**Kick-off: ward robot for isolation patients**

We sell equipment to hospitals. Nuclear medicine departments ask us for a self-driving robot that visits patients isolated after radioiodine treatment, so that nurses stay out of the room. It measures blood pressure in a tunnel that takes the patient's arm, as well as temperature and dose rate. It also carries a video call and hands out medicine.

Needs:

- 100 robots a year. Aim for €12,000 in parts and assembly, and at most €30,000 for all tooling.
- Passes 900 mm doors; no taller than 1,450 mm; under 70 kg.
- Draws up to a seated patient where there is no room to turn and correct. At least 0.5 m/s, over 10 mm sills and up 1:12 ramps.
- Six hours at a mean draw of 100 W, then recharges without staff in the room. A dead robot can be pushed away.
- Parked on a level floor, it withstands 75 N sideways at 1.2 m height, from any side.
- Carries 2 kg of medicine in a compartment that opens by itself and presses a trapped finger with no more than 50 N. The top takes a lean of 200 N, pressing down anywhere on its edge; the arm support takes 40 N.
- Upper arms of 24 to 42 cm girth. Centre of the arm opening 800 to 1,000 mm above the floor. Accuracy to ISO 81060-2.
- It never drives with an arm in the tunnel, and a power failure frees the arm.
- Mates with our stock monitor: 540 by 312 mm, 3.2 kg, VESA 75 with M4 threads. The patient tilts it by hand through at least 20 degrees, and it stays put.
- Wiped with disinfectant after every round. A cup spilt on top must not reach the electrics.

---

**Moving sideways without falling over**

The tight rooms settle the base first. Two driven wheels with castors can't correct a sideways error without backing off. Four mecanum wheels can, but they need suspension to stay on the floor. Three omni wheels at 120 degrees travel any way, turn on the spot and always touch, so I take those: 150 mm wheels, 225 mm from the centre.

I size the drive at the 70 kg limit. The ramp asks 70 × 9.81 / 12 = 57 N, and accelerating at 1 m/s² another 70 N. On the worst heading one wheel gives two thirds of that, 85 N, or 6.4 N m at 75 mm radius. A 100 W motor gives 0.32 N m at 3,000 rpm; through 25:1 that is about 7 N m and 120 rpm, or 0.94 m/s at the rim. I limit the robot to 0.6 m/s.

Each drive lies in line with its wheel, which saves bevel gears and belts. Gearbox, motor, brake and encoder take 115 mm and end 15 mm from the robot's centre. The three 36 mm encoders would touch at 10.4 mm, so a motor 5 mm longer no longer fits. It has to be a flat one.

The gearbox shouldn't carry the robot. A milled aluminium block holds two 6002 bearings, and a keyed sleeve passes on torque only. With 200 N on the tray's corner, the nearest wheel bears about 500 N. Its outer rollers touch the floor 40.5 mm outside the outer bearing's centre, which makes 20 N m, or 61 MPa in the 15 mm C45 shaft. That bearing sees 500 × 58.3 / 17.8 = 1.64 kN, under 60% of its static rating.

Three wheels have a price. The tipping line runs 112.5 mm from the centre, so a 60 kg robot falls at 589 × 112.5 / 1,200 = 55 N. The brief wants 75. Rigid castors between the wheels would lift a drive wheel at the first sill. I fit three sprung ball castors that press with up to 27 N on a level floor. On a 10 mm sill one presses with 27 + 10 × 8.9 = 116 N, which leaves some 420 N on the wheels. When the brakes close, a solenoid bolt springs over each castor, and the robot stands on six points with a tipping line at 195 mm. The bolts have 3 mm of play, so it leans up to 1.5 degrees first. That costs about 13 mm of the lever: 589 × 182 / 1,200 = 89 N.

**A metal skeleton under a plastic skin**

A 5 mm steel plate carries drives and castors. Four 30 mm slotted aluminium posts rise from it to a 10 mm aluminium tray frame. A welded column would be as stiff, but the slots let me hang the computer, control board, fan, camera and shells without a jig or further machining. The battery lies between the posts: 92 mm of pack in a 100 mm gap, just above the wheels, low and central. It holds 56 upright 21700 cells of 5 Ah, eight in parallel and seven in series, which makes 40 Ah. Four rows of 22 mm take 88 mm of its width, and 14 cells take 308 of its 370 mm length, so 62 mm remain for its electronics. The cells weigh 3.9 kg, the whole pack about 4.9.

A 3 mm plastic top can't take a lean by itself. Pillars and spacers under it pass the 200 N to the frame, and I expect a corner of the frame to sag about 1 mm. Arm rest and tunnel stand on turned spacers that pass through the tray's skin, so their screws clamp metal only and the skin can't creep loose.

The tooling budget decides the skin. Steel moulds for pieces as big as the tray and the shells would use it up at once, and 100 a year never pays them back. The large pieces are vacuum formed in ABS on nine cheap tools, which asks for draft, generous radii and trimmed edges. Collars, neck, arm rest and the tunnel's cradle and end rings are printed in ABS and painted; small detailed pieces are sintered in nylon. Brackets and plates are laser-cut, and bent where needed.

**An arm in a machine that drives**

A cuff that a motor wraps round the arm fits every girth closely, but needs a reel and a way to unwind without power. A tunnel of fixed girth only inflates, so I choose it. Its narrowest point, at the cover's tucks, is 134.8 mm across; a 42 cm arm is 133.7 mm. The thin arm is the weak side: it gives a small pulse signal through a lot of air.

The tunnel rocks up by 10 degrees to follow the arm. A spring under it gives 15.5 N at 50 mm from the pivot and bears about two thirds of its weight.

Bleed valve and dump valve are both open without current, so a power cut empties the bladder. The red release button and a 120-second timer cut the same current without software. Two crossed light beams in the mouth would notice anything over 66 mm across; a 24 cm arm is 76 mm, but a wrist of some 55 mm could slip past them. I fit six beams, 30 degrees apart. What slips between two of them is at most 2 × 79.5 × 0.259 / 1.259 = 33 mm across, and even a thin wrist measures some 45 by 35 mm. A neighbour's light arrives 15 degrees askew, so I take heads that neither send nor see beyond 10. A broken beam, or a dead one, opens a relay in the drives' supply, and the brakes close. A second relay in series opens for the bumpers, and the stop button opens both.

**Lid, screen and spills**

A drawer for the medicine would need slides, which are hard to decontaminate. A smooth tub under a lid lifts out for washing. The lid weighs 0.22 kg with its middle 136 mm from the axis: 0.29 N m, or some 0.35 with hinge and seal, against 0.7 from the servo. A sprung arm gives way at 0.8 N m. With the lid's weight, a finger at the far edge gets (0.8 + 0.35) / 0.228 = 5 N as it closes. The worst place is under the heel, where the closing lid catches a 20 mm finger at a lever of 34 mm: (0.8 + 0.31) / 0.034 = 33 N.

The screen needs no motor. Screen and mount weigh some 3.5 kg, 60 mm ahead of the pivot, and pull with 2.1 N m. Disc springs press two acetal flanges between the neck's steel cheeks with 1.4 kN. At a friction of 0.2 and 10 mm mean radius, two faces hold 5.6 N m.

The tray's two largest openings have kerbs, 3 mm round the medicine box and 5 mm under the neck. Foam closes the tray's joints with neck and rear collar, a sloping roof covers the power board, and both boards are varnished.

**Leads, building and service**

Motor leads stay in the base. Power and data climb inside the column, pass the tray frame and run between the neck's cheeks; a grommet grips the screen's two leads, and a bow behind it gives slack for the tilt. With 24 V plugs that are alike and told apart only by labels, a driver on the wrong one could escape the stop button, so each has a housing whose poles or coding pegs fit no other. Bought in are gearmotors, wheels, castors, bumpers, battery, computer, monitor, sensors, bladder, pump and valves.

We build upward: plate and posts, drives and castors, electronics, belly pan and skirt, tray, tunnel, neck and screen. The shells come last, so they also come off first. With the service panel, the rear shell and one stop removed, the battery slides out to the rear. A yellow button under the tray lifts the brakes from a reserve output of the pack, so a flat robot can be pushed. Two contacts low in front charge it at a dock, and stay dead until the dock's voltage is read.

**Check against the brief**

- Door: met, 650 mm wide straight ahead and under 770 on any slant, against 900. Height: met, 1,288 mm with the screen tilted fully back.
- Mass: about 60 kg by estimate; to be weighed.
- Speed: met, 0.6 m/s. Ramp: torque met, 2.9 N m for a steady climb and 6.4 with acceleration, both before rolling resistance, against 7 rated and 14 for short peaks; grip on a wet floor to be tested. Sill: to be tested, on a course that follows no wheel's axis, since a 20 mm roller can't climb a square 10 mm edge; the castor cases clear the floor by 18 mm.
- Drawing up without turning: met, the base travels any way.
- Six hours: to be tested. A 30 Ah pack, 720 Wh with 85% usable, would give 6.1 h at 100 W and fall short once it had lost 2% of its capacity. The 40 Ah pack gives 960 × 0.85 / 100 = 8.2 h when new and, with 80% of the capacity left, 960 × 0.8 × 0.85 / 100 = 6.5 h.
- Charging without staff: missed as yet. The robot has its contacts, but the dock is still to be designed: its sprung contacts, its charger and the way it guides the robot in. The model doesn't have it. Pushing a dead robot: to be tested with a flat pack; missed with a failed one, which can't lift the brakes. They need a hand release or a second supply, which the model doesn't have yet.
- Sideways push: 89 N on paper, somewhat less because the tunnel pulls the mass off centre. For that, 75 N leaves 182 − 75 × 1,200 / 589 = 29 mm; the offset is to be worked out, and the push tested.
- Medicine, 200 N lean and 40 N on the arm rest: to be proved by loading. The lean doesn't tip the robot, even on its wheels alone: 200 × 0.1775 = 36 N m at the front edge, against 589 × 0.1125 = 66 N m.
- Finger force: 33 N by calculation; to be measured.
- Arm opening: met, 883 mm at rest and 911 mm tilted. Girth: a 42 cm arm has 1 mm to spare on paper, which the tolerances of sleeve, bladder and cover may use up; they have to be added up, and both ends of the range tested. ISO 81060-2: to be tested, thin arms first.
- Arm interlock and release: designed in, for anything over 33 mm across; every fault to be tested.
- Monitor: met, VESA 75 and 25 degrees of tilt. Staying put: 5.6 against 2.1 N m by calculation; to be tested with worn faces. Tilting by hand: (5.6 + 2.1) / 0.156 = 49 N at the upper edge, to be tried by seated patients.
- Disinfectant and spills: to be tested, above all on painted ABS.
- Cost and tooling: not costed; parts, assembly and all tools have to be priced against €12,000 and €30,000.

Some weak spots remain. The brakes alone stop the robot at 1.9 m/s², and I estimate that a wheel goes light at 2.1. That is too close: both have to be worked out for every heading, with the measured centre of mass and the brakes' highest torque, and the brakes made weaker if a wheel lifts. A stop takes 198 mm now, and the floor sensors see a drop 215 mm ahead of a castor, so much weaker brakes also ask for a lower top speed. A castor standing on a sill can't be bolted. Then the robot can lean several degrees before the castor's end stop catches it, so a firm stand on a sill is missed. The lock has to keep a castor from rising at any height, yet let it drop as it rolls off the sill. The shape of such a catch, the load on it and its release under load have still to be worked out, and tests must show that it closes in time. The nuts behind the charging contacts leave little room for a spanner; if a trial shows that they can't be tightened, the belly pan needs more room there.

The castor locks must change before release. The model doesn't have this change yet: it still has bolts that can't hold a castor on a sill.

design.py (build123d, millimetres) builds the pieces and their assembly, and ends with product, the parts list, where each made piece names the folder of its shop programs. Its other words: bodies: what moves as one, the first standing still; joins: how the copies of a body hold; joints: a tree, each at 0 in the pose drawn; after: joints that move first; holds_by: the pair that keeps a setting, or hand, or load; stops: copies that meet at the end of a range; couples: gears, screws, belts and cables; rolls: how it runs on the floor; springs: their two ends; cables: drawn only; order: each copy with the way it comes from, and how far; show: about six seconds of the product at work; along: threaded on before the wire is fixed; carries: the load of its use; yearly: how many are made in a year; spec: the ratings, loads, sizes and flows of such a product; drives: what moves each axis; tools: tool points with their payload; unit: two parts of one bought reducer or screw. Part 1 of 4:

FILE: design.py
"""Isolation-ward service robot: omnidirectional base, column, instrument tray with blood pressure tunnel, tilting screen.
The patient sits at +x, with the tunnel at -y."""
import functools
import math

from build123d import *


ADD, CUT, KEEP = Mode.ADD, Mode.SUBTRACT, Mode.INTERSECT
PITCH = {3: 0.5, 4: 0.7, 5: 0.8, 6: 1.0, 8: 1.25}
CLEAR = {3: 3.4, 4: 4.5, 5: 5.5, 6: 6.6, 8: 9.0}


def sin(a):
    return math.sin(math.radians(a))


def cos(a):
    return math.cos(math.radians(a))


def tan(a):
    return math.tan(math.radians(a))


def corners(dx, dy, x=0, y=0):
    return [(x + i * dx / 2, y + j * dy / 2) for i in (-1, 1) for j in (-1, 1)]


def around(r, angles):
    return [(r * cos(a), r * sin(a)) for a in angles]


# ---- Bell, waist and skirt
WALL, SEAM, BOND = 3, 0.4, 0.1
SEAL_GAP, FOAM_T = 1, 1.5
BASE_R, BELL_Z, BELL_TURNS_Z, COLLAR_Z = 280, 142, 150, 648
BELL = [(140, 36), (50, 0), (380, -22), (700, -14), (80, 0), (700, -19)]  # upward: (radius, turn inward) or (length, 0)
SLOT_Z, SLOT_H, SLOT_R = 262, 26, 198
SCANNER_X, SCANNER_HOLES = 215, 40
SCANNER_WINDOW = (66, 66, 263)  # width, height, height of its middle
HOOD_X, HOOD_R, HOOD_TOP, CHIN_Z = 222, 50, 308, 203
CHIN_LAND, CHIN_LAND_TOP = 1.5, 235  # the chin meets the bell with a blunt edge
SKIRT, SKIRT_BLEND = [(280.5, 56), (279.3, 102), (275.8, 107.5), (274.7, 152)], 8
RING_R, RING_T, RING_Z, RING_H = 275.4, 5, 109, 32.5
BUMPER_Z, BUMPER_H, BUMPER_T, BUMPER_ARC = 86, 26, 14, 114
BUMPER_SCREW_ANGLES = [end + a for end in (0, 180) for a in (-45, 0, 45)]
BUMPER_LEAD_ANGLES, LIGHT_LEAD_ANGLE = (25, 205), 212
PANEL_T, PANEL_W, PANEL_Z, PANEL_TOP = 2.5, 184, 335, 838
PANEL_FACE = BOND + PANEL_T
PANEL_SEAT = PANEL_FACE + 2 * BOND
PANEL_SCREWS_LOW, PANEL_SCREWS_HIGH = [(-30, 376), (30, 376)], [(-68, 715), (68, 715)]
VENT_WINDOW, LABEL_WINDOW = (76, 78, 446), (64, 44, 526)
GRILLE = (86, 152, 478)
VENTS = [(5 * i, VENT_WINDOW[2] + 5 * j) for i in range(-6, 7) for j in range(-6, 7)]
LOUVRE_W, LOUVRE_DEEP, LOUVRE_T, LOUVRES_Z = 68, 16, 1.8, [VENT_WINDOW[2] - 1 + 15 * j for j in range(-2, 3)]
SERVICE_WINDOW = (90, 226, 511)
HATCH_WINDOW, HATCH, HATCH_SCREW_Z = (64, 50, 597), (76, 82, 606), 638
CAMERA_Z, CAMERA_WINDOW, LENSES = 566, (30, 106), (-36, 0, 36)
STOP_Z, POWER_Z, SOCKET_Z, COLLAR_SEAM_Z = 772, 722, 172, 700
SLOT_EYE = (207, 279)
RIB_H, RIB_LOW_Z, RIB_HIGH_Z = 16, 374, 638
COLLAR_SCREW_Z = COLLAR_Z + SEAM + RIB_H / 2
LUG_Z, LUG_SCREW_X = 188, 10
PAN_R, PAN_Z, PAN_TOP, DRAFT = 262, 27, 66, 3
SENSOR_Z, CONTACT_ANGLES = 44, (-5.5, 5.5)
CONTACT_OUT, CONTACT_T, M3_NUT, M3_WASHER, TERMINAL_T = 7, 3, 2.4, 0.5, 0.8
SIX = range(30, 390, 60)

# ---- Drives: stations along each wheel's axis, from the robot's centre
WHEEL_ANGLES, WHEEL_R, WHEEL_AT, WHEEL_W = (60, 180, 300), 75, 225, 38
ROLLERS, ROLLER_R, ROLLER_L, ROLLER_ROW = 8, 10, 34, 10
BLOCK_AT, BLOCK_L, BLOCK_W, BLOCK_UP, BLOCK_DOWN = 130, 69, 70, 35, 45
BLOCK_END = BLOCK_AT + BLOCK_L
BEARING_BORE, BEARING_D, BEARING_W, BLOCK_BORE = 15, 32, 9, 28  # 6002-2RS
BEARING_GAP = 8.8  # between the inner rings; it leaves the outer rings 0.2 of end float between shoulder and cover
SPACER_BORE, SPACER_LEAD = BEARING_BORE + 0.1, 0.3
BEARINGS_AT = (BLOCK_END - BEARING_W, BLOCK_END - 2 * BEARING_W - BEARING_GAP)
PILOT_D, PILOT_L = 50, 3  # 60 mm gearbox frame
GEARBOX_HOLES, COVER_HOLES = around(35, range(45, 360, 90)), around(22, range(45, 360, 90))
BLOCK_SCREWS, BLOCK_DOWELS, BLOCK_PAN_SCREWS = corners(52, 30, 0, 39), [(-26, 39), (26, 39)], [(-22, 35), (22, 35)]
DOWEL_HOLES = (5.03, 5.2)  # in the plate: the first locates the block; the second takes up the scatter of their distance, and clocks it within 0.15 degrees
GEARBOX_L, MOTOR_L, BRAKE_L, ENCODER_L, RATIO = 50, 38, 15, 12, 25
SHAFT_AT, SHAFT_L, STUB_D, STUB_L, COLLAR_D = 152, 91.5, 14, 17, 19
CLIP_AT = BLOCK_END - 3 * BEARING_W - SHAFT_AT
COLLAR_FROM, COLLAR_TO = BLOCK_END - SHAFT_AT, WHEEL_AT - WHEEL_W / 2 - SHAFT_AT
SEAT_D, HUB_SEAT_D, CLIP_GROOVE = 15.01, 14.98, (14.3, 1.1)  # k6 seat; DIN 471 groove
KEY_W, KEY_DEEP, KEYS = 5, 3, [(8.5, 14, STUB_D), (73, 25, BEARING_BORE)]  # DIN 6885: middle, length, shaft
COUPLING_AT, COUPLING_L, COUPLING_D, KEYWAY_TO = 133.5, 35, 25, 9.3
# Two floor sensors flank each wheel and look out through the black ring at the floor, 544 mm from the centre.
# On any heading they see a drop 260 mm before a wheel meets it, and 215 before a castor; a stop takes 198 with the reading.
CLIFF_ANGLES, CLIFF_Z, CLIFF_DIP = [a + side for a in WHEEL_ANGLES for side in (-24, 24)], 125, 25
CLIFF_D, CLIFF_L, CLIFF_HOLE = 10, 16, 18
CLIFF_EYE = Plane((0, 0, 1), x_dir=(1, 0, 0), z_dir=(0, -sin(CLIFF_DIP), cos(CLIFF_DIP))).offset(1.5)
# A sprung ball castor stands on the floor between each pair of wheels. It rises 16 mm, and on a 10 mm sill it bears 116 N, so the wheels keep their grip.
CASTOR_ANGLES = [a - 60 for a in WHEEL_ANGLES]
CASTORS = around(WHEEL_AT, CASTOR_ANGLES)
CASTOR_H, CASTOR_D, CASTOR_BALL, CASTOR_STUD, CASTOR_RISE = 60, 62, 50, 15, 16
ROD_D, BUSHING_D, BUSHING_L, BUSHING_FLANGE, BUSHING_SINK = 16, 28, 70, (37, 6), 4.1  # LMK16LUU
BUSHING_HOLES = around(19, range(45, 360, 90))
COIL_D, COIL_WIRE, COIL_PRELOAD = 30, 2.8, 3
BOLT_D, BOLT_STROKE, BOLT_PLAY, LOCK_AT, LOCK_L, LOCK_W = 10, 8, 3, 25, 54, 26
LOCK_HOLES, LOCK_FOOT = corners(38, 36, -LOCK_L / 2), 3.5

# ---- Frame and electrics
PLATE_Z, PLATE_T, PLATE_R = WHEEL_R + BLOCK_UP, 5, 262
PLATE_TOP = PLATE_Z + PLATE_T
BUSHING_Z = PLATE_Z - BUSHING_FLANGE[1]
LEG_D, LEG_BORE, LEG_HOLE, LEG_FLOOR, LEG_EDGE, LEG_L = 45, COIL_D + 2, 8.2, 4, 0.5, BUSHING_Z - CASTOR_RISE - CASTOR_H
ROD_Z, ROD_TOP, BOLT_Z = CASTOR_H + LEG_FLOOR, BUSHING_Z + BUSHING_L, CASTOR_H + LEG_L + BOLT_PLAY + BOLT_D / 2
COIL_L = BUSHING_Z - ROD_Z
POST, POST_AT = 30, 65
COLUMN = POST_AT + POST / 2
POSTS = corners(2 * POST_AT, 2 * POST_AT)
T_SLOT = [(4.1, 15), (4.1, 12.8), (8.2, 12.8), (8.2, 10), (4.2, 6)]  # slot 8
DECK_Z, DECK_T, DECK_R = 232, 4, 242
DECK_TOP = DECK_Z + DECK_T
STANDOFFS, STANDOFF_D, STANDOFF_L, SKIRT_SCREW_R = around(205, SIX), 12, DECK_Z - PLATE_TOP, 252
BATTERY, BATTERY_X, BATTERY_PLAY, SHEET = (370, 92, 74), -35, 2, 1.5
BATTERY_PAD = (18, 50, 3)
BATTERY_SHELF_Z = SKIRT[-1][1]  # the pack slides out to the rear, over wheel and skirt
BATTERY_STOP_X, BATTERY_STOP_SCREWS = BATTERY_X - BATTERY[0] / 2, [(14, -12), (14, 12)]
BATTERY_LIP_X, BATTERY_Z = BATTERY_STOP_X + BATTERY[0] + BATTERY_PLAY, BATTERY_SHELF_Z + SHEET
STRAP_X, STRAP_Y, STRAP_W = 108, 62, 25
DRIVERS, DRIVER_HOLES = [(180, -10, 90), (-60, 115, 0), (-60, -115, 0)], [(-46, 0), (46, 0)]
CONVERTERS, CONVERTER_HOLES = [(-20, 120, 0), (-20, -120, 0), (125, 0, 90)], [(-33, 0), (33, 0)]
PLATE_WAYS = [(156, 60), (-130, 105), (-26, -165), (-130, -105)]
DECK_WAYS = [(-120, 100), (-120, -100), (125, 75)]
TRAY_WAY, NECK_WAY = (32, 0), (-42, 0)
PLATE_WAY_D, DECK_WAY_D, TRAY_WAY_D = 32, 44, 68
BOARD_T, BOARD_LIFT = 1.6, 6
POWER_BOARD, POWER_X = (104, 150), -140
ROOF_X, ROOF_W, ROOF_NOTCH = POWER_X - POWER_BOARD[0] / 2 - 3, POWER_BOARD[1] + 16, (50, 12)
ROOF, ROOF_SCREWS = [(ROOF_X - 22, 0), (ROOF_X, 0), (ROOF_X, 42), (ROOF_X + 38, 80), (-COLUMN - 2, 90)], [(ROOF_X - 14, y) for y in (-55, 55)]
POWER_PLUGS = {"battery": (-16, 65), "driver 1": (35, 65), "driver 2": (21, 65), "driver 3": (7, 65), "19 V": (-22.5, 35), "12 V": (-22.5, 26), "5 V": (-22.5, 17),
               "dock": (-46.5, 17), "socket": (-41, 36), "reserve": (-45, -12), "brake button": (-45, -27), "driver logic": (-44, -36), "inhibit": (-45, -52),
               "stop": (-32, -68), "rear bumper": (-18, -68), "front bumper": (-7, -68), "link": (20, -68)}
IO_BOARD, IO_UP = (114, 140), 30
IO_PLUGS = {"supply": (-34, -62), "light": (-24.5, -62), "fan": (-15, -62), "servo supply": (-4.5, -62), "link": (19, -62), "floor sensors": (47, -50),
            "pump": (-34, 62), "valve": (-24.5, 62), "dump": (-15, 62), "servo": (17, 62), "keypad": (30, 62), "detector": (48, 50), "pressure": (47, 40), "release": (48, 16), "arm": (48, 29)}
IO_USB = (0, IO_BOARD[1] / 2, 15)
POWER_HOLES, IO_HOLES = [[(i * (w / 2 - inset), j * (h / 2 - 5)) for i in (-1, 1) for j in (-1, 0, 1)] for (w, h), inset in ((POWER_BOARD, 5), (IO_BOARD, 12))]
CARRIER_T, SIDE_PLATE_Z, SIDE_PLATE_H = 3, 505, 210
CARRIER_SCREWS = corners(2 * POST_AT, SIDE_PLATE_H - 20)
COMPUTER_HOLES, AMPLIFIER_UP, AMPLIFIER_HOLES = corners(80, 162), -62, [(-30, 0), (30, 0)]
FAN_UP, FAN_HOLES, SOCKETS_UP, SOCKETS_HOLES = -63, corners(50, 50), 88, [(-36, 0), (36, 0)]

# ---- Tray
TRAY_REAR, TRAY_FRONT, TRAY_W, TRAY_REAR_R, TRAY_FRONT_R = -104, 290, 650, 170, 75
TRAY_Z, TRAY_SEAM_Z, TRAY_TOP, TRAY_EDGE = 694, 718, 842, 8
BAY_Y, BAY_Z, SHELF_Z, RAMP = -108, 730, 780, (-45, 25)
POCKET, POCKET_X, POCKET_DEEP = (112, 96), 158, 22
ARCH_R, ARCH_Z, ARCH_X = 128, 626, 276
DETECTOR_Z, DETECTOR_D = 818, 22
NECK_WINDOW, NECK_WINDOW_X, KERB_W, KERB_H = (88, 116), -40, 4, 5
COLLAR_SEAL, COLLAR_SEAL_W = (188, 114), 9
FRAME_Z, FRAME_T = TRAY_Z + WALL, 10  # 500 N on the mouth of the tunnel bends it 2.5 mm
FRAME_WINDOWS, BUTTON_NOTCH = [((70, 110), (0, 175)), ((70, 100), (10, -195))], 24
FRAME_TOP = FRAME_Z + FRAME_T
POST_L, COLUMN_WINDOW = FRAME_Z - PLATE_TOP, 2 * COLUMN + 8
PILLARS = [(250, -75), (-50, 165), (60, 170), (170, 260), (258, 50)]
PAN_SCREWS = [(-40, -180), (30, -280), (-20, 250), (235, -270), (140, -170)]
SPACER_D, SPACER_SEAT, SPACER_TIGHT, SPACER_COLLAR, SPACER_PILOT = 14, 9, 0.03, 11, 8.4
SPACER_L, SEAT_L, SPACER_PILOT_L = BAY_Z - WALL - FRAME_TOP, FRAME_T - 0.5, 1.8
BAY_WASHER_T, BAY_HEAD_ROOM, REST_INSERT, REST_FLANGE = 3, 19, (8, 12.7), (11, 1.5)  # the screws clamp metal only
THERMOMETER, HOLDER_D = (5, 205), 46
BOX, BOX_AT, BOX_R, BOX_WALL = (120, 152), (176, 150), 16, 2
BOX_FLANGE, BOX_FLANGE_R, BOX_DEEP, BOX_RIM = (134, 180), 8, 90, (172, 168)
BOX_Z = TRAY_TOP + BOND + WALL
GASKET_T = 3.3  # its lip is bent down to 2.9
LID, LID_AT, LID_Z, LID_T = (190, 184), (185, 150), 850, 6
# The axis lies 44 behind the heel, which rises to 33 over the tray as the lid opens and ends at 26, clear of a finger.
LID_AXIS, LID_ARMS_X, LID_SLOT = (286, 824), (100, 252), (11, 40)
LID_PAD_Y, GOOSENECK = LID_AXIS[0] - 77, (68, 82)
LID_ARM_T, LID_SCREWS = 8, [(x, LID_PAD_Y + y) for x in LID_ARMS_X for y in (-10, 10)]
SERVO_X, LID_BEARING_X, BRACKET_T, LID_BRACKET_T = LID_ARMS_X[0] - 20, LID_ARMS_X[1] + 5, 2, 3
SERVO_BRACKET_X = SERVO_X - 3 - LID_BRACKET_T
SERVO_HOLES, HORN_HOLES, BRACKET_FEET = corners(49.5, 10, -10), [(0, -16), (0, -24)], [(-14, -14), (2, -14)]  # standard servo with a 25-tooth arm
MANIFOLD, MANIFOLD_SIZE, MANIFOLD_HOLES = (137, 150), (30, 90, 25), [(9, -22), (9, 22)]
GALLERY_X, GALLERY_Z, VALVE_PORTS, PORT_DEEP = -5, 12.5, (-33, -11, 11, 33), 6  # M5 ports
PUMP_AT, PUMP_UP, PUMP_HOLES = (196, 200), 24, [(40, -27), (40, 27)]

# ---- Blood pressure tunnel, about its pivot
CUFF_PIVOT, CUFF_LEAN, CUFF_TILT = (150, -216, 743), 12, 10
DRUM_R, DRUM_L, DRUM_RING, CUFF_BORE = 96, 188, 6, 146
DRUM = Plane((-10, 0, 101), x_dir=(0, 1, 0), z_dir=(cos(CUFF_LEAN), 0, sin(CUFF_LEAN)))
CRADLE_W, CRADLE_FOOT, HEEL = 204, 10, 16
SLEEVE_D, SLEEVE_WALL, SLEEVE_AT = 160, 3.2, 14
DRUM_SCREWS, HOSE_AT, HOSE_R, NIPPLE_D, KEYPAD_LEAD_AT = (110, 155), 24, 86, 7, 60
SLEEVE_NOTCH_D, SLEEVE_NOTCH_AT, BLADDER_T = 16, 20, 7
MOUTH_ANGLES, MOUTH_SCREW_R, RING_WEB, DRUM_LUG = (90, 210, 330), 88, 7, (16, 20)
BEAM_ANGLES, BEAM_AT, BEAM_R, EYE_D, EYE_L = range(-105, 240, 30), 6, 79.5, 4, 8  # six crossed light beams, which anything over 33 across must break
COVER_T, COVER_TUCK, COVER_TUCKS_AT = 0.6, 10, (20, 42)
CUFF_BOLTS, CUFF_EAR = corners(34, 48, 35), 45
EAR_POCKET_L, EAR_POCKET_W, EAR_POCKET_Y, EAR_POCKET_UP = 24, 7, CUFF_EAR - 3, 11.2  # its roof leans with the drum, 2 under the drum's bed
CUFF_PIN_D, CUFF_PIN_FROM, CUFF_PIN_TO, CUFF_PIN_NOSE, CLINCH_D = 6, -60, 101, 4, 8.7
PIN_CLIP_AT, PIN_GROOVE = -51, (5, 0.74)  # DIN 6799 groove
SPRING_X, SPRING_D, SPRING_WIRE, SPRING_L = 50, 12, 1.1, 20
REST_AT, REST_RISE, REST_L, REST_W, REST_NOSE, REST_T = (124, CUFF_PIVOT[1], 797), 10, 352, 200, 135, 18
REST_END_X, KNUCKLE_X, KNUCKLE_Z = 98, 128, 762
REST_BOLTS = corners(36, 130, 92, CUFF_PIVOT[1])
BAY_BOLTS = [(CUFF_PIVOT[0] + x, CUFF_PIVOT[1] + y) for x, y in CUFF_BOLTS] + REST_BOLTS
HOSE_WAY = (82, CUFF_PIVOT[1])

# ---- Neck and screen
NECK_W, NECK_TOP, NECK_CORNER = 184, 1212, 55
NECK_Z, NECK_TOE, WEB_Z = TRAY_TOP + SEAL_GAP, 85, TRAY_TOP + KERB_H + 2
NECK_FRONT = [(-152, NECK_TOP), (-114, 941), (-60, 938), (88, TRAY_TOP)]
NECK_SEAM = [(-134, TRAY_TOP), (-166, 1040), (-178, NECK_TOP)]
NECK_CROWN = (34, 27)  # depth of the rear cover at its foot and at its shoulders
NECK_JOINT_Z = 956  # the front shell is printed in two lengths, bonded and filled
NECK_SCREWS = [(y, z) for z in (967, 1146) for y in (-58, 58)]
CAP_OUT = 26
SPEAKER_AT, SPEAKER_D, SPEAKER_RINGS, SPEAKER_PITCH = (-88, 890), 64, 5, 5.6
SHOULDER_WELL, SHOULDER_WELL_X, SHOULDER_WELL_Z = (36, 144), -88, 930
LEAD_SLOT, LEAD_SLOT_X, LEAD_X, GROMMET_H, SCREEN_LEADS = (16, 44), -95, -98, 11, {1: 4, -1: 5}  # side: diameter
SPINE_T, SPINE_W, SPINE_X, SPINE_WEB = 3, 52, -178, (1000, 1188)
SPINE_FEET, SPINE_SCREWS, SPINE_TIES = [(x, y) for x in (-72, -45, -18) for y in (-40, 40)], [(0, 1012), (0, 1176)], [(0, 1060), (0, 1150)]
SPINE_SPACERS, NECK_BOSS_D = [(-66, 830), (-135, 885)], 20
PIVOT, SCREEN_LEAN, SCREEN_RANGE = (-128, 0, 1115), 4, (-5, 20)
TILT = tuple(a - SCREEN_LEAN for a in SCREEN_RANGE)
HEAD = Plane(PIVOT, x_dir=(0, 1, 0), z_dir=(cos(SCREEN_LEAN), 0, sin(SCREEN_LEAN)))
TILT_BLOCK, TILT_BACK, TILT_FRONT, STOP_R = (40, 30), -34, 28, 26
BUSH_D, BUSH_BORE, BUSH_L, BUSH_FLANGE = 14, 10.1, 10, (28, 3)
BUSH_TIGHT, DISC_H = 0.09, 1.25  # the disc springs press with 1.4 kN at this height
TILT_SCREWS, VESA, VESA_T = corners(28, 18), corners(75, 75), 4  # VESA 75
SCREEN_W, SCREEN_H, SCREEN_CURVE, SCREEN_EDGE = 540, 312, 1800, 77
SCREEN_SEAM = [(-190, 160), (-45, 50), (45, 50), (190, 160)]
SOCKET_BAY_W, SOCKET_BAY_Y, SOCKET_BAY_Z = 110, -72, 46
PLUG_X, PLUG_Z, PLUG_L = 14, 39.5, 30
FACE_CAMERA = Plane((-28, 0, 914), x_dir=(0, 1, 0), z_dir=(cos(30), 0, sin(30)))


# ---- Features, used inside a BuildPart
def rod(d, a, b, at=((0, 0),), on=Plane.XY, mode=ADD):
    """Round bosses or holes from a to b along the plane's normal."""
    with BuildSketch(on.offset(a)) as s:
        with Locations(*at):
            Circle(d / 2)
    extrude(s.sketch, b - a, dir=on.z_dir, mode=mode)


def pad(w, h, a, b, at=((0, 0),), r=0, on=Plane.XY, mode=ADD):
    """Rectangular pads or pockets from a to b along the plane's normal."""
    with BuildSketch(on.offset(a)) as s:
        with Locations(*at):
            if 2 * r >= min(w, h):
                SlotOverall(max(w, h), min(w, h), rotation=90 * (h > w))
            elif r:
                RectangleRounded(w, h, r)
            else:
                Rectangle(w, h)
    extrude(s.sketch, b - a, dir=on.z_dir, mode=mode)


def outline(points):
    """A face through (x, y) or (x, y, corner radius)."""
    with BuildSketch() as s:
        with BuildLine():
            Polyline(*[p[:2] for p in points], close=True)
        make_face()
        for p in points:
            if len(p) > 2:
                fillet(s.vertices().sort_by_distance((*p[:2], 0))[0], p[2])
    face = s.sketch.face()
    return face if face.normal_at().Z > 0 else -face


def prism(face, a, b, on=Plane.XY, mode=ADD):
    extrude(on.offset(a) * face, b - a, dir=on.z_dir, mode=mode)


def turned(points, mode=ADD):
    revolve(Plane.XZ * outline(points), Axis.Z, mode=mode)


def pilot_depth(d, depth):
    return depth + 3 * PITCH[d]


def tapped(d, depth, at=((0, 0),), on=Plane.XY):
    """Blind threads into the face that the plane lies on."""
    rod(d, -depth, 0, at, on, CUT)
    rod(round(d - PITCH[d], 1), -pilot_depth(d, depth), 0, at, on, CUT)


def countersunk(d, at, top):
    with Locations(*[(x, y, top) for x, y in at]):
        CounterSinkHole(CLEAR[d] / 2, 1.12 * d, counter_sink_angle=90)


def shifted(points, d):
    """A polyline moved d to its right."""
    ways = [(Vector(b[:2]) - Vector(a[:2])).normalized() for a, b in zip(points, points[1:])]
    rights = [Vector(w.Y, -w.X) for w in ways]
    moved = [Vector(p[:2]) + (m + n) * (d / (1 + m.dot(n))) for p, m, n in zip(points, rights[:1] + rights, rights + rights[-1:])]
    return [(v.X, v.Y) for v in moved]


def bent(points, t):
    """The section of a sheet that lies to the left of a polyline, bent at an inside radius of one thickness."""
    lefts = [(b[0] - a[0]) * (c[1] - b[1]) > (b[1] - a[1]) * (c[0] - b[0]) for a, b, c in zip(points, points[1:], points[2:])]
    other = shifted(points, -t)
    near = [points[0], *[(*p, 2 * t if left else t) for p, left in zip(points[1:], lefts)], points[-1]]
    far = [other[0], *[(*p, t if left else 2 * t) for p, left in zip(other[1:], lefts)], other[-1]]
    return outline(near + far[::-1])


def plan(places):
    return [(p.position.X, p.position.Y) for p in places]


def spots(frames, points, z=0):
    return [f * Pos(x, y, z) for f in frames for x, y in points]


# ---- The skin of bell and waist; off is the distance outside it
def bell_runs(off):
    r, z, a, runs = BASE_R + off, BELL_TURNS_Z, 0, []
    for size, turn in BELL:
        radius = math.copysign(size, turn) + off if turn else 0
        end = (r + radius * (cos(a + turn) - cos(a)), z + radius * (sin(a + turn) - sin(a))) if turn else (r - size * sin(a), z + size * cos(a))
        runs.append(((r, z), end, radius, a))
        (r, z), a = end, a + turn
    return runs


def wall_plane(r, z, lean, angle):
    """On a round wall that leans in by lean: x level, y upward, z outward."""
    return Plane((r * cos(angle), r * sin(angle), z), x_dir=(-sin(angle), cos(angle), 0), z_dir=(cos(lean) * cos(angle), cos(lean) * sin(angle), sin(lean)))


def on_bell(side, z, facing=180):
    (r, z0), _, radius, a = next(run for run in bell_runs(0) if run[1][1] >= z)
    lean = math.degrees(math.asin(sin(a) + (z - z0) / radius)) if radius else a
    r += radius * (cos(lean) - cos(a)) if radius else -(z - z0) * tan(a)
    return wall_plane(r, z, lean, facing + math.degrees(math.asin(side / r)))


def on_skirt(angle):
    (r0, z0), (r1, z1) = SKIRT[:2]
    return wall_plane(r0 + (r1 - r0) * (BUMPER_Z - z0) / (z1 - z0), BUMPER_Z, math.degrees(math.atan2(r0 - r1, z1 - z0)), angle)


def pan_r(z):
    return PAN_R + (z - PAN_Z) * tan(DRAFT)


def on_pan(angle):
    return wall_plane(pan_r(SENSOR_Z), SENSOR_Z, -DRAFT, angle)


@functools.cache
def bell_face(off, slot=False):
    runs = bell_runs(off)
    with BuildSketch() as s:
        with BuildLine():
            for start, end, radius, _ in runs:
                RadiusArc(start, end, -radius) if radius else Line(start, end)
            Polyline(end, (0, end[1]), (0, 0), (BASE_R + off, 0), runs[0][0])
        make_face()
        if slot:
            r, low, high = SLOT_R + off, SLOT_Z + off, SLOT_Z + SLOT_H - off
            Polygon((r, low + 2), (r + 100, low - 5), (r + 100, high + 6), (r, high - 1), align=None, mode=CUT)
            fillet([v for v in s.vertices() if low - 8 < v.Y < high + 8 and v.X > r + 1], 4.5 + off)
            fillet([v for v in s.vertices() if abs(v.X - r) < 0.01], 3 - off)
    return s.sketch


def bell(outer, inner, z0, z1, start=-90, arc=180, slot=False):
    """The layer between two offsets of the skin; solid to the axis if inner is None."""
    with BuildPart() as p:
        with BuildSketch(Plane.XZ.rotated((0, 0, start))):
            add(bell_face(outer, slot))
            if inner is not None:
                add(bell_face(inner, slot), mode=CUT)
            with Locations((0, (z0 + z1) / 2)):
                Rectangle(3 * BASE_R, z1 - z0, mode=KEEP)
        revolve(axis=Axis.Z, revolution_arc=arc)
    return p.part


def window(size, way, r=8, mode=CUT):
    pad(size[0], size[1], 0, way * BASE_R, [(0, size[2])], r, Plane.YZ, mode)


RIB_SCREWS = [(y, z) for z in (RIB_LOW_Z, RIB_HIGH_Z) for y in (-POST_AT, POST_AT)]
COLLAR_SCREWS = [(y, COLLAR_SCREW_Z) for y in (-POST_AT, POST_AT)]
LUG_SCREWS = [on_bell(LUG_SCREW_X, LUG_Z, -90), on_bell(-LUG_SCREW_X, LUG_Z, 90)]
PANEL_SCREWS = [on_bell(*at) for at in PANEL_SCREWS_LOW + PANEL_SCREWS_HIGH]
HATCH_SCREW = on_bell(0, HATCH_SCREW_Z)
TRAY_BACK = wall_plane(-TRAY_REAR, TRAY_SEAM_Z, DRAFT, 180)
MAGNETS = [on_bell(y, z, 0) for y, z in PANEL_SCREWS_LOW + [(0, HATCH_SCREW_Z)]]
MAGNET_HOLES = [tuple(on.offset(-WALL / 2).origin)[1:] for on in MAGNETS]
REAR_HOLES = [(on, CLEAR[3]) for on in PANEL_SCREWS[:2] + [HATCH_SCREW]] + [(on_bell(0, SOCKET_Z), 16.5)]
PANEL_HOLES = [(on, CLEAR[3]) for on in PANEL_SCREWS + [HATCH_SCREW]] + [(on_bell(0, STOP_Z), 22.5), (on_bell(0, POWER_Z), 16.5)]
CLIFFS = [wall_plane(RING_R, CLIFF_Z, 0, a) for a in CLIFF_ANGLES]


def make_front_shell():
    with BuildPart() as p:
        add(bell(0, -WALL, BELL_Z, COLLAR_Z, slot=True))
        split(bisect_by=Plane.YZ.offset(SEAM))
        window(SCANNER_WINDOW, 1)
        window((*CAMERA_WINDOW, CAMERA_Z), 1, 12)
        rod(10, 0, BASE_R, RIB_SCREWS, Plane.YZ, CUT)
        rod(8, 0, BASE_R, MAGNET_HOLES, Plane.YZ, CUT)
        for on in LUG_SCREWS:
            rod(CLEAR[3], -5, 2, on=on, mode=CUT)
    return p.part


def make_rear_shell():
    with BuildPart() as p:
        add(bell(0, -WALL, BELL_Z, COLLAR_Z, 90))
        split(bisect_by=Plane.YZ.offset(-SEAM), keep=Keep.BOTTOM)
        window(SERVICE_WINDOW, -1)
        rod(10, 0, -BASE_R, RIB_SCREWS, Plane.YZ, CUT)
        for on, d in REAR_HOLES:
            rod(d, -6, 2, on=on, mode=CUT)
    return p.part


def panel_outline(top):
    with BuildSketch() as s:
        with Locations((0, PANEL_Z + PANEL_W / 2)):
            Circle(PANEL_W / 2)
            Rectangle(PANEL_W, top - PANEL_Z - PANEL_W / 2, align=(Align.CENTER, Align.MIN))
    return s.sketch


def make_service_panel():
    with BuildPart() as p:
        add(bell(PANEL_FACE, BOND, PANEL_Z - 5, PANEL_TOP + 5, 120, 120))
        prism(panel_outline(PANEL_TOP), 0, -BASE_R, Plane.YZ, KEEP)
        for size in (HATCH_WINDOW, LABEL_WINDOW, VENT_WINDOW):
            window(size, -1)
        for on, d in PANEL_HOLES:
            rod(d, -3, 6, on=on, mode=CUT)
    return p.part


def make_vent_grille():
    """The floor of the panel's two recesses: a plain one for the rating plate, and the vents. Louvres behind these lead spray back out through the holes."""
    with BuildPart() as cheeks:
        add(bell(-1, -LOUVRE_DEEP - 2, LOUVRES_Z[0] - 5, LOUVRES_Z[-1] + LOUVRE_DEEP + 1, 150, 60))
        pad(LOUVRE_T, GRILLE[1], 0, -BASE_R, [(s * LOUVRE_W / 2, GRILLE[2]) for s in (-1, 1)], on=Plane.YZ, mode=KEEP)
    with BuildPart() as louvres:
        for z in LOUVRES_Z:
            r = -on_bell(0, z).origin.X - 2
            slope = [(r + 1, z - 1), (r - LOUVRE_DEEP, z + LOUVRE_DEEP)]
            turned(slope + [(x, up - LOUVRE_T) for x, up in slope[::-1]])
        window((LOUVRE_W, *GRILLE[1:]), -1, 0, KEEP)
    with BuildPart() as p:
        add(bell(0, -2, GRILLE[2] - GRILLE[1], GRILLE[2] + GRILLE[1], 150, 60))
        window(GRILLE, -1, mode=KEEP)
        rod(3.4, 0, -BASE_R, VENTS, Plane.YZ, CUT)
        add(louvres.part)
        add(cheeks.part)
    return p.part


def make_front_insert():
    with BuildPart() as p:
        add(bell(PANEL_FACE, BOND, PANEL_Z - 5, TRAY_Z + 5, -60, 120))
        prism(panel_outline(TRAY_Z - 1), 0, BASE_R, Plane.YZ, KEEP)
        window((*CAMERA_WINDOW, CAMERA_Z), 1, 12)
    return p.part


def make_camera_bezel():
    with BuildPart() as p:
        add(bell(PANEL_SEAT + 3, PANEL_SEAT, CAMERA_Z - 70, CAMERA_Z + 70, -20, 40))
        window((38, 126, CAMERA_Z), 1, 19, KEEP)
        rod(16, 0, BASE_R, [(0, CAMERA_Z + z) for z in LENSES], Plane.YZ, CUT)
    return p.part


def make_socket_hatch():
    with BuildPart() as spigot:
        add(bell(PANEL_FACE + 1, 0.6, HATCH[2] - 50, HATCH[2] + 50, 150, 60))
        window((HATCH_WINDOW[0] - 1, HATCH_WINDOW[1] - 1, HATCH_WINDOW[2]), -1, mode=KEEP)
    with BuildPart() as p:
        add(bell(PANEL_SEAT + 2, PANEL_SEAT, HATCH[2] - 50, HATCH[2] + 50, 150, 60))
        window(HATCH, -1, 12, KEEP)
        add(spigot.part)
        rod(CLEAR[3], 0, 8, on=HATCH_SCREW, mode=CUT)
    return p.part


def rib_legs(z, off):
    """Two legs from the skin to the column's posts; leg_holes counterbores them for M5."""
    with BuildPart() as p:
        pad(RIB_H, RIB_H, -COLUMN, -BASE_R, [(-POST_AT, z), (POST_AT, z)], on=Plane.YZ)
        add(bell(off, None, z - RIB_H, z + RIB_H, 90), mode=KEEP)
    return p.part


def leg_holes(z):
    at = [(-POST_AT, z), (POST_AT, z)]
    rod(CLEAR[5], 0, -BASE_R, at, Plane.YZ, CUT)
    rod(10, -COLUMN - 6, -BASE_R, at, Plane.YZ, CUT)


def shell_rib(z, inserts):
    with BuildPart() as p:
        add(bell(-WALL - BOND, -WALL - 9, z - RIB_H / 2, z + RIB_H / 2, 120, 120))
        window((2 * POST_AT + RIB_H, 2 * RIB_H, z), -1, 0, KEEP)
        add(rib_legs(z, -WALL - 4))
        leg_holes(z)
        for on in inserts:
            rod(4, -15, 0, on=on, mode=CUT)
    return p.part


def make_lower_rib():
    return shell_rib(RIB_LOW_Z, PANEL_SCREWS[:2])


def make_upper_rib():
    return shell_rib(RIB_HIGH_Z, [HATCH_SCREW])


def make_front_collar():
    with BuildPart() as p:
        add(bell(0, -WALL, COLLAR_Z + SEAM, TRAY_Z - SEAM, 90))
        split(bisect_by=Plane.YZ.offset(-SEAM), keep=Keep.BOTTOM)
        add(rib_legs(COLLAR_SCREW_Z, -1))
        leg_holes(COLLAR_SCREW_Z)
    return p.part


def collar_body(off, z0, arc):
    y = NECK_W / 2 + 2 + off
    with BuildPart() as p:
        add(bell(off, None, z0, TRAY_TOP + off, 180 - arc / 2, arc))
        for s in (-1, 1):
            prism(outline([(s * (y + 20), TRAY_Z), (s * BASE_R, TRAY_Z), (s * BASE_R, TRAY_TOP), (s * y, TRAY_TOP)]), -BASE_R, BASE_R, Plane.YZ, CUT)
    return p.part


def make_rear_collar():
    """It rises behind the tray to the foot of the neck; a lip round its opening takes the seal."""
    rear, lean = TRAY_REAR - SEAL_GAP / cos(DRAFT), (TRAY_TOP + 1 - TRAY_SEAM_Z) * tan(DRAFT)
    with BuildPart() as lip:
        pad(BASE_R, BASE_R, -1, SEAL_GAP + WALL, [(0, BASE_R / 2 - 2)], on=TRAY_BACK)
        pad(COLLAR_SEAL[0] - 2 * COLLAR_SEAL_W, 2 * (COLLAR_SEAL[1] - COLLAR_SEAL_W), -1, SEAL_GAP + WALL, r=6, on=TRAY_BACK, mode=CUT)
    with BuildPart() as room:
        add(collar_body(-WALL, COLLAR_Z - 5, 200))
        add(lip.part, mode=CUT)
    with BuildPart() as p:
        add(collar_body(0, COLLAR_Z + SEAM, 180))
        add(room.part, mode=CUT)
        prism(outline([(-SEAM, COLLAR_Z), (10, COLLAR_Z), (10, TRAY_TOP + 1), (rear + lean, TRAY_TOP + 1), (rear, TRAY_SEAM_Z),
                       (rear + 1, TRAY_Z - SEAM, 9), (-SEAM, TRAY_Z - SEAM)]), -BASE_R, BASE_R, Plane.XZ, CUT)
        add(rib_legs(COLLAR_SCREW_Z, -1))
        leg_holes(COLLAR_SCREW_Z)
        for on in PANEL_SCREWS[2:]:
            rod(10, -8, -1.5, on=on)
            rod(4, -9, 1, on=on, mode=CUT)
        rod(38, -8, 2, on=on_bell(0, STOP_Z), mode=CUT)
        rod(28, -8, 2, on=on_bell(0, POWER_Z), mode=CUT)
        add(bell(1, -0.6, COLLAR_SEAM_Z, COLLAR_SEAM_Z + 2 * SEAM, 90), mode=CUT)
    return p.part


def make_collar_seal():
    """Closed-cell foam tape, adhesive on both sides: what runs between collar and tray is led off to the outside."""
    (w, h), rim = COLLAR_SEAL, COLLAR_SEAL_W
    half = [(w / 2 - rim, h - rim, 6), (w / 2 - rim, 1), (w / 2, 1), (w / 2, h, 6 + rim)]
    with BuildPart() as p:
        prism(outline(half + [(-x, *rest) for x, *rest in half[::-1]]), 0, SEAL_GAP)
    return p.part


def make_seam_lug():
    with BuildPart() as p:
        add(bell(-WALL - BOND, -WALL - 9, LUG_Z - 14, LUG_Z + 10, -95, 10))
        chamfer(p.edges().filter_by(Plane.XY).filter_by(GeomType.CIRCLE), 0.6)
        for side in (-1, 1):
            rod(2.3, -15, 0, on=on_bell(side * LUG_SCREW_X, LUG_Z, -90), mode=CUT)
    return p.part


def make_slot_end():
    with BuildPart() as p:
        with BuildSketch():
            add(bell_face(-WALL - 0.6))
            with Locations((SLOT_R - 5, SLOT_Z - 5)):
                Rectangle(60, SLOT_H + 10, align=Align.MIN, mode=KEEP)
        extrude(amount=2, dir=(0, 0, 1))
        rod(7, 0, 2, [SLOT_EYE], mode=CUT)
    return p.part


def scanner_bulge(z0, z1, edge):
    with BuildPart() as p:
        pad(4 * HOOD_R, 2 * HOOD_R, z0, z1, [(HOOD_X - HOOD_R, 0)], HOOD_R)
        fillet(p.edges().group_by(Axis.Z)[-1], edge)
        add(bell(BOND, None, z0 - 5, z1 + 5), mode=CUT)
    return p.part


def make_scanner_hood():
    return scanner_bulge(SLOT_Z + SLOT_H + 1, HOOD_TOP, 9)


def chin_edge(z):
    """Where, seen from the front, the chin's wall stands one land off the bell."""
    r = on_bell(0, z, 0).origin.X + BOND + CHIN_LAND
    x = (r ** 2 + HOOD_X ** 2 - HOOD_R ** 2) / (2 * HOOD_X)
    return math.sqrt(r ** 2 - x ** 2), z


def make_scanner_chin():
    with BuildPart() as p:
        add(scanner_bulge(CHIN_Z, SLOT_Z - 1, 5))
        with BuildSketch(Plane.YZ):
            with BuildLine():
                edge = ThreePointArc(*[chin_edge(z) for z in (CHIN_Z, (CHIN_Z + CHIN_LAND_TOP) / 2, CHIN_LAND_TOP)])
                run_out = edge @ 1 + (edge % 1) * HOOD_R
                Polyline(edge @ 1, run_out, (run_out.X, CHIN_Z), edge @ 0)
            make_face()
            mirror(about=Plane.YZ)
        extrude(amount=BASE_R, dir=(1, 0, 0), mode=CUT)
        pad(60, 60, DECK_TOP - 2, SLOT_Z, [(SCANNER_X, 0)], 4, mode=CUT)
    return p.part


def make_skirt():
    (low, knee, step, top), inner = SKIRT, shifted(SKIRT, -WALL)
    with BuildPart() as p:
        turned([low, (*knee, SKIRT_BLEND), (*step, SKIRT_BLEND - WALL), top,
                (inner[3][0], top[1]), (*inner[2], SKIRT_BLEND), (*inner[1], SKIRT_BLEND - WALL), (inner[0][0], low[1])])
        for angles, d in ((BUMPER_SCREW_ANGLES, CLEAR[4]), (BUMPER_LEAD_ANGLES, 6)):
            for a in angles:
                rod(d, -5, 2, on=on_skirt(a), mode=CUT)
        for on in CLIFFS:
            rod(CLIFF_HOLE, -5, 2, on=on, mode=CUT)
    return p.part


def make_black_ring():
    with BuildPart() as p:
        rod(2 * (RING_R + RING_T), 0, RING_H)
        rod(2 * RING_R, 0, RING_H, mode=CUT)
        for on in CLIFFS:
            rod(CLIFF_HOLE, -1, RING_T + 1, [(0, -RING_Z)], on, CUT)
    return p.part


def make_bumper():
    on, h = on_skirt(-BUMPER_ARC / 2), BUMPER_H / 2
    with BuildPart() as p:
        section = Plane(on.origin, x_dir=on.z_dir, z_dir=-on.x_dir) * outline([(0, -h), (BUMPER_T, -h, 7), (BUMPER_T, h, 7), (0, h)])
        revolve(section, Axis.Z, BUMPER_ARC)
        for a in BUMPER_SCREW_ANGLES[:3]:
            rod(4, -1, 7, on=on_skirt(a), mode=CUT)
    return p.part


def belly(off, top):
    r = pan_r(PAN_Z - off) + off / cos(DRAFT)
    with BuildPart() as p:
        turned([(0, PAN_Z - off), (r, PAN_Z - off, 7 + off), (pan_r(top) + off / cos(DRAFT), top), (0, top)])
    return p.part


def wheel_windows():
    with BuildSketch() as s:
        with Locations(*[Rot(0, 0, a) for a in WHEEL_ANGLES]):
            with Locations((WHEEL_AT, 0)):
                RectangleRounded(WHEEL_W + 9, 130, 8)
        with Locations(*CASTORS):
            Circle(CASTOR_D / 2 + 1)
    return s.sketch


DRIVES = [Rot(0, 0, a) * Plane.YZ.location * Pos(0, WHEEL_R, 0) for a in WHEEL_ANGLES]


def on_blocks(points):
    return plan([d * Pos(x, 0, BLOCK_AT + z) for d in DRIVES for x, z in points])


BELLY_HOLES = [(a, 14) for a in SIX] + [(a, CLEAR[3]) for a in CONTACT_ANGLES]


def make_belly_pan():
    with BuildPart() as p:
        add(belly(0, PAN_TOP))
        add(belly(-WALL, PAN_TOP + 1), mode=CUT)
        prism(wheel_windows(), 0, PAN_TOP, mode=CUT)
        rod(CLEAR[4], 0, PAN_TOP, on_blocks(BLOCK_PAN_SCREWS), mode=CUT)
        for a, d in BELLY_HOLES:
            rod(d, -5, 2, on=on_pan(a), mode=CUT)
    return p.part


def make_light_strip():
    with BuildPart() as p:
        turned([(pan_r(z) + BOND + out, z) for z, out in ((55, 0), (55, 4), (63, 4), (63, 0))])
    return p.part


def make_sensor_wedge():
    """Its flange is bonded inside the skirt; its black spigot ends flush with the ring."""
    inner = shifted(SKIRT, -WALL - BOND)
    with BuildPart() as room:
        turned([(0, inner[2][1]), inner[2], inner[3], (0, inner[3][1])])
    with BuildPart() as p:
        pad(CLIFF_HOLE + 6, CLIFF_HOLE + 4, -2 * WALL, 0, r=4)
        rod(CLIFF_D + 4, -CLIFF_L, 0, on=CLIFF_EYE)
        add(CLIFFS[0].to_local_coords(room.part), mode=KEEP)
        rod(CLIFF_HOLE - 0.3, -WALL - 1, RING_T - 0.2)
        chamfer(p.edges().sort_by(Axis.Z)[-1], 0.4)
        rod(CLIFF_D + 2 * BOND, -CLIFF_L, 10, on=CLIFF_EYE, mode=CUT)
    return p.part


def make_contact_holder():
    """A nut in its pocket locks the screw to the copper, so no plastic lies in a joint that carries current."""
    top = CONTACT_OUT + 1
    with BuildPart() as p:
        pad(42, 18, -3, top, r=4)
        add(on_pan(0).to_local_coords(belly(BOND, PAN_TOP)), mode=CUT)
        pad(36.4, 12.4, CONTACT_OUT, top, r=2, mode=CUT)
        hexagon(5.8, CONTACT_OUT - 3, top, CUT)
        rod(CLEAR[3], -3, top, mode=CUT)
    return p.part


def make_charging_contact():
    with BuildPart() as p:
        pad(36, 12, 0, CONTACT_T, r=2)
        countersunk(3, [(0, 0)], CONTACT_T)
    return p.part


# ---- Tray
def tray_plan(off):
    x0, x1, y = TRAY_REAR - off, TRAY_FRONT + off, TRAY_W / 2 + off
    return outline([(x0, -y, TRAY_REAR_R + off), (x1, -y, TRAY_FRONT_R + off), (x1, y, TRAY_FRONT_R + off), (x0, y, TRAY_REAR_R + off)])


@functools.cache
def tray_body(off, z0):
    """The upper skin of the tray, with the sunk bay for the tunnel and the oddments pocket."""
    floor = shifted([(-200, SHELF_Z), (RAMP[0], SHELF_Z), (RAMP[1], BAY_Z), (400, BAY_Z)], -off)
    bay_wall = Plane((0, BAY_Y, BAY_Z), z_dir=(0, -cos(DRAFT), sin(DRAFT))).offset(off)
    with BuildPart() as bay:
        prism(outline([floor[0], (*floor[1], 50 + off), (*floor[2], 50 - off), floor[3], (400, 900), (-200, 900)]), 80, 400, Plane.XZ)
        split(bisect_by=bay_wall)
    with BuildPart() as p:
        extrude(Plane.XY.offset(z0) * tray_plan(off + (TRAY_SEAM_Z - z0) * tan(DRAFT)), TRAY_TOP + off - z0, taper=DRAFT)
        add(bay.part, mode=CUT)

        def wall():
            return p.faces().filter_by(lambda f: abs(bay_wall.to_local_coords(f.center()).Z) < 0.01)[0]

        fillet([e for e in wall().edges() if e.bounding_box().max.Z < SHELF_Z + 1], 4 - off)
        fillet(wall().edges().sort_by(Axis.Z)[-1], 10 + off)
        sides = [f for f in p.faces() if abs(f.normal_at().Z - sin(DRAFT)) < 1e-3 and not f.is_same(wall())]
        fillet([e for f in sides for e in f.edges() if e.bounding_box().min.Z > z0 + 1], TRAY_EDGE + off)
        grow = -2 * off * (1 / cos(15) - tan(15))
        with BuildSketch(Plane.XY.offset(TRAY_TOP + off)):
            with Locations((POCKET_X, 0)):
                RectangleRounded(POCKET[0] + grow, POCKET[1] + grow, 20 + grow / 2)
        extrude(amount=-POCKET_DEEP, taper=15, mode=CUT)
        for z, r in ((TRAY_TOP - POCKET_DEEP, 6 - off), (TRAY_TOP, 5 + off)):
            fillet([e for e in p.edges().filter_by(Plane.XY) if (e.center() - Vector(POCKET_X, 0, z + off)).length < 72 and abs(e.center().Z - z - off) < 0.01], r)
    return p.part

@functools.cache
def pan_body(off, z1):
    with BuildPart() as p:
        extrude(Plane.XY.offset(z1) * tray_plan(off + (z1 - TRAY_SEAM_Z) * tan(DRAFT)), TRAY_Z - off - z1, taper=DRAFT)
        fillet(p.edges().group_by(Axis.Z)[0], 13 + off)
    return p.part


def box_openings():
    with BuildSketch() as s:
        with Locations(BOX_AT):
            RectangleRounded(BOX[0] + 2, BOX[1] + 2, BOX_R + 1)
        with Locations(*[(x, LID_PAD_Y) for x in LID_ARMS_X]):
            RectangleRounded(*LID_SLOT, 4.5)
    return s.sketch


def tray_openings():
    with BuildSketch() as s:
        with Locations((NECK_WINDOW_X, 0)):
            RectangleRounded(*NECK_WINDOW, 6)
        add(box_openings())
        with Locations(THERMOMETER):
            Circle(HOLDER_D / 2 + 0.3)
    return s.sketch


def make_tray_top():
    with BuildPart() as p:
        add(tray_body(0, TRAY_SEAM_Z + SEAM))
        add(tray_body(-WALL, TRAY_Z), mode=CUT)
        prism(tray_openings(), TRAY_TOP - 6, TRAY_TOP + 1, mode=CUT)
        rod(SPACER_COLLAR + 1, BAY_Z - 5, BAY_Z + 1, BAY_BOLTS, mode=CUT)
        rod(16, BAY_Z - 5, BAY_Z + 1, [HOSE_WAY], mode=CUT)
        rod(2 * ARCH_R, ARCH_X, TRAY_FRONT + 1, [(0, ARCH_Z)], Plane.YZ, CUT)
        rod(DETECTOR_D + 1, ARCH_X, TRAY_FRONT, [(0, DETECTOR_Z)], Plane.YZ, CUT)
    return p.part


def on_pan_corner(x, y, r, angle):
    return Plane(Pos(x, y) * wall_plane(r - 8 * tan(DRAFT), TRAY_SEAM_Z - 8, -DRAFT, angle).location)


RELEASE = on_pan_corner(TRAY_FRONT - TRAY_FRONT_R, TRAY_FRONT_R - TRAY_W / 2, TRAY_FRONT_R, -25)
FREEWHEEL = on_pan_corner(TRAY_REAR + TRAY_REAR_R, TRAY_W / 2 - TRAY_REAR_R, TRAY_REAR_R, 120)


def make_tray_pan():
    with BuildPart() as p:
        add(pan_body(0, TRAY_SEAM_Z))
        add(pan_body(-WALL, TRAY_SEAM_Z + 15), mode=CUT)
        pad(COLUMN_WINDOW, COLUMN_WINDOW, TRAY_Z - 1, FRAME_Z + 1, r=6, mode=CUT)
        rod(CLEAR[4], TRAY_Z - 1, FRAME_Z + 1, PILLARS + PAN_SCREWS, mode=CUT)
        rod(BAY_HEAD_ROOM, TRAY_Z - 1, FRAME_Z + 1, BAY_BOLTS, mode=CUT)
        rod(9, TRAY_Z - 1, FRAME_Z + 1, PAN_RELIEFS, mode=CUT)
        rod(2 * ARCH_R, ARCH_X, TRAY_FRONT + 1, [(0, ARCH_Z)], Plane.YZ, CUT)
        for on in (RELEASE, FREEWHEEL):
            rod(10, -6, 1, on=on, mode=CUT)
    return p.part


def make_arch_liner():
    """The back and soffit of the arched recess in the tray's front."""
    inside = TRAY_FRONT - WALL - BOND
    with BuildPart() as p:
        prism(outline([(ARCH_X - 2, FRAME_Z + 0.6), (inside - 1.8, FRAME_Z + 0.6, 10), (inside - 0.6, TRAY_SEAM_Z + 0.5), (inside - tan(DRAFT), TRAY_SEAM_Z + 1),
                       (inside - 60 * tan(DRAFT), TRAY_SEAM_Z + 60), (ARCH_X - 2, TRAY_SEAM_Z + 60)]), -150, 150, Plane.XZ)
        rod(2 * ARCH_R + 12, 0, TRAY_FRONT, [(0, ARCH_Z)], Plane.YZ, KEEP)
        rod(2 * ARCH_R, ARCH_X, TRAY_FRONT, [(0, ARCH_Z)], Plane.YZ, CUT)
    return p.part


def make_detector_housing():
    with BuildPart() as p:
        prism(outline([(-55, TRAY_TOP + 6, 8), (-55, TRAY_TOP - 68, 38), (55, TRAY_TOP - 68, 38), (55, TRAY_TOP + 6, 8)]), TRAY_FRONT - 36, TRAY_FRONT + 8, Plane.YZ)
        fillet(p.edges().group_by(Axis.X)[-1], 6)
        fillet(p.edges().group_by(Axis.X)[0], 4)
        add(tray_body(BOND, TRAY_SEAM_Z), mode=CUT)
        rod(DETECTOR_D + 2 * BOND, 0, TRAY_FRONT + 9, [(0, DETECTOR_Z)], Plane.YZ, CUT)
        pad(12, 4, TRAY_FRONT + 3, TRAY_FRONT + 9, [(0, TRAY_TOP - 57)], 2, Plane.YZ, CUT)
    return p.part


def make_thermometer_holder():
    r = HOLDER_D / 2
    with BuildPart() as p:
        turned([(0, -60), (r, -60), (r, 0), (r + 6, 0), (r + 4, 12, 3), (r - 3, 12, 2), (r - 6.7, -57), (0, -57)])
    return p.part


def tub(off, top):
    """The medicine box's body; z = 0 under its flange."""
    grow = off / cos(DRAFT) + top * tan(DRAFT)
    with BuildPart() as p:
        with BuildSketch(Plane.XY.offset(top)):
            RectangleRounded(BOX[0] + 2 * grow, BOX[1] + 2 * grow, BOX_R + grow)
        extrude(amount=-top - BOX_DEEP - off, taper=DRAFT)
        fillet(p.edges().group_by(Axis.Z)[0], 10 + off)
    return p.part


def make_medicine_box():
    """A smooth tub that lifts out by the ends of its flange for washing, and so lays air set and lid drive open."""
    with BuildPart() as p:
        pad(*BOX_FLANGE, 0, BOX_WALL, r=BOX_FLANGE_R)
        add(tub(0, 0))
        add(tub(-BOX_WALL, BOX_WALL), mode=CUT)
    return p.part


def make_box_rim():
    """A kerb round the box's opening and the hinge slots, which keeps spills on the tray."""
    with BuildPart() as p:
        pad(*BOX_RIM, 0, WALL, [BOX_AT], 6)
        prism(box_openings(), 0, WALL, mode=CUT)
    return p.part


def make_lid_gasket():
    with BuildPart() as p:
        pad(BOX[0] + 12, BOX[1] + 12, -1, 0, r=BOX_R + 6)
        pad(BOX[0] + 5, BOX[1] + 5, -GASKET_T, 0, r=BOX_R + 2.5)
        pad(BOX[0] + 2, BOX[1] + 2, -GASKET_T, 0, r=BOX_R + 1, mode=CUT)
    return p.part


def make_medicine_lid():
    with BuildPart() as p:
        pad(*LID, 0, LID_T, r=6)
        countersunk(3, [(x - LID_AT[0], y - LID_AT[1]) for x, y in LID_SCREWS], LID_T)
    return p.part


def make_lid_hinge():
    """A shaft along z with two goosenecks, which rise through slots in the tray to the lid."""
    up, out, half = LID_Z - LID_AXIS[1], LID_PAD_Y - LID_AXIS[0], LID_ARM_T / 2
    inner, outer = GOOSENECK
    with BuildSketch() as neck:
        Circle(outer)
        Circle(inner, mode=CUT)
        add(outline([(0, 0), (6 - inner, up - 1), (-2 * outer, up - 1), (-2 * outer, -2 * outer), (0, -2 * outer)]), mode=KEEP)
        add(outline([(7, 0), (-7, 0), (-11, 5 - outer), (0, -outer), (7, -32)]))
        Circle(9)
        with Locations((out, up - 4)):
            Rectangle(30, 8)
    with BuildPart() as p:
        rod(15, LID_ARMS_X[0] - half, LID_ARMS_X[1] + half)
        rod(6, LID_BEARING_X - 1, LID_BEARING_X + 5)
        for x in LID_ARMS_X:
            prism(neck.sketch, x - half, x + half)
        rod(CLEAR[3], LID_ARMS_X[0] - half, LID_ARMS_X[0] + half, HORN_HOLES, mode=CUT)
        rod(4, up - 6, up, [(x, y - LID_AXIS[0]) for x, y in LID_SCREWS], Plane.ZX, CUT)
    return p.part


def lid_bracket(top):
    """An angle on the tray frame, screwed from below; z runs along the lid's axis."""
    foot, t = FRAME_TOP - LID_AXIS[1], LID_BRACKET_T
    prism(bent([(top, t), (foot, t), (foot, -22)], t), -21, 9, Plane.YZ)
    rod(4, -foot - 5, -foot, BRACKET_FEET, Plane.XZ, CUT)


def make_servo_bracket():
    with BuildPart() as p:
        lid_bracket(-12)
        pad(62, 28, 0, LID_BRACKET_T, [(-10, 0)], 2)
        pad(41, 20.6, 0, LID_BRACKET_T, [(-10, 0)], mode=CUT)
        rod(3, 0, LID_BRACKET_T, SERVO_HOLES, mode=CUT)
    return p.part


def make_hinge_bracket():
    with BuildPart() as p:
        lid_bracket(9)
        rod(6.4, 0, LID_BRACKET_T, mode=CUT)
    return p.part


def make_tray_pillar():
    h = TRAY_TOP - WALL - BOND - FRAME_TOP
    with BuildPart() as p:
        turned([(2.5, 0), (8, 0), (8, h - 8), (12, h - 3), (12, h), (0, h), (0, 12), (2.5, 12)])
    return p.part


def spacer_steps(*steps):
    """(diameter, z) along a turned end from (diameter, length) steps, each with a lead-in."""
    z, points = 0, []
    for d, length in steps:
        points += [(d - 0.6, z), (d, z - 0.3), (d, z - length)]
        z -= length
    return points + [(SPACER_D, z)]


SPACER_FOOT, SPACER_HEAD = spacer_steps((SPACER_SEAT + SPACER_TIGHT, SEAT_L)), spacer_steps((SPACER_PILOT, SPACER_PILOT_L), (SPACER_COLLAR, WALL))
REST_SPACER_HEAD = spacer_steps((SPACER_COLLAR, WALL + SPACER_PILOT_L))
SPACER_TOP = SPACER_L + WALL + SPACER_PILOT_L


def frame_spacer(head):
    with BuildPart() as p:
        turned([(CLEAR[6] / 2, -SEAT_L), *[(d / 2, -SEAT_L - z) for d, z in SPACER_FOOT], *[(d / 2, SPACER_TOP + z) for d, z in head[::-1]], (CLEAR[6] / 2, SPACER_TOP)])
    return p.part


def make_bay_spacer():
    """Pressed into the frame; its collar locates the tray top and bears the cuff base, which its pilot locates."""
    return frame_spacer(SPACER_HEAD)


def make_rest_spacer():
    """Pressed into the frame; its collar passes the tray top into the arm rest, and the flange of the insert bears on it."""
    return frame_spacer(REST_SPACER_HEAD)


AIR_ENDS = [Plane((GALLERY_X, s * MANIFOLD_SIZE[1] / 2, GALLERY_Z), z_dir=(0, s, 0)) for s in (-1, 1)]
AIR_PORTS = [Plane((-MANIFOLD_SIZE[0] / 2, y, GALLERY_Z), z_dir=(-1, 0, 0)) for y in VALVE_PORTS]


def make_air_manifold():
    w, length, h = MANIFOLD_SIZE
    with BuildPart() as p:
        pad(w, length, 0, h)
        rod(5 - PITCH[5], -length, 0, on=AIR_ENDS[0], mode=CUT)
        for on in AIR_ENDS + AIR_PORTS:
            rod(5 - PITCH[5], -w / 2 - GALLERY_X, 0, on=on, mode=CUT)
            rod(5, -PORT_DEEP, 0, on=on, mode=CUT)
        rod(CLEAR[4], 0, h, MANIFOLD_HOLES, mode=CUT)
    return p.part


# ---- Blood pressure tunnel and arm rest
REST = Plane(REST_AT, x_dir=(cos(REST_RISE), 0, -sin(REST_RISE)), z_dir=(sin(REST_RISE), 0, cos(REST_RISE)))
EYES = [wall_plane(BEAM_R, DRUM_L - BEAM_AT, 0, a) for a in BEAM_ANGLES]
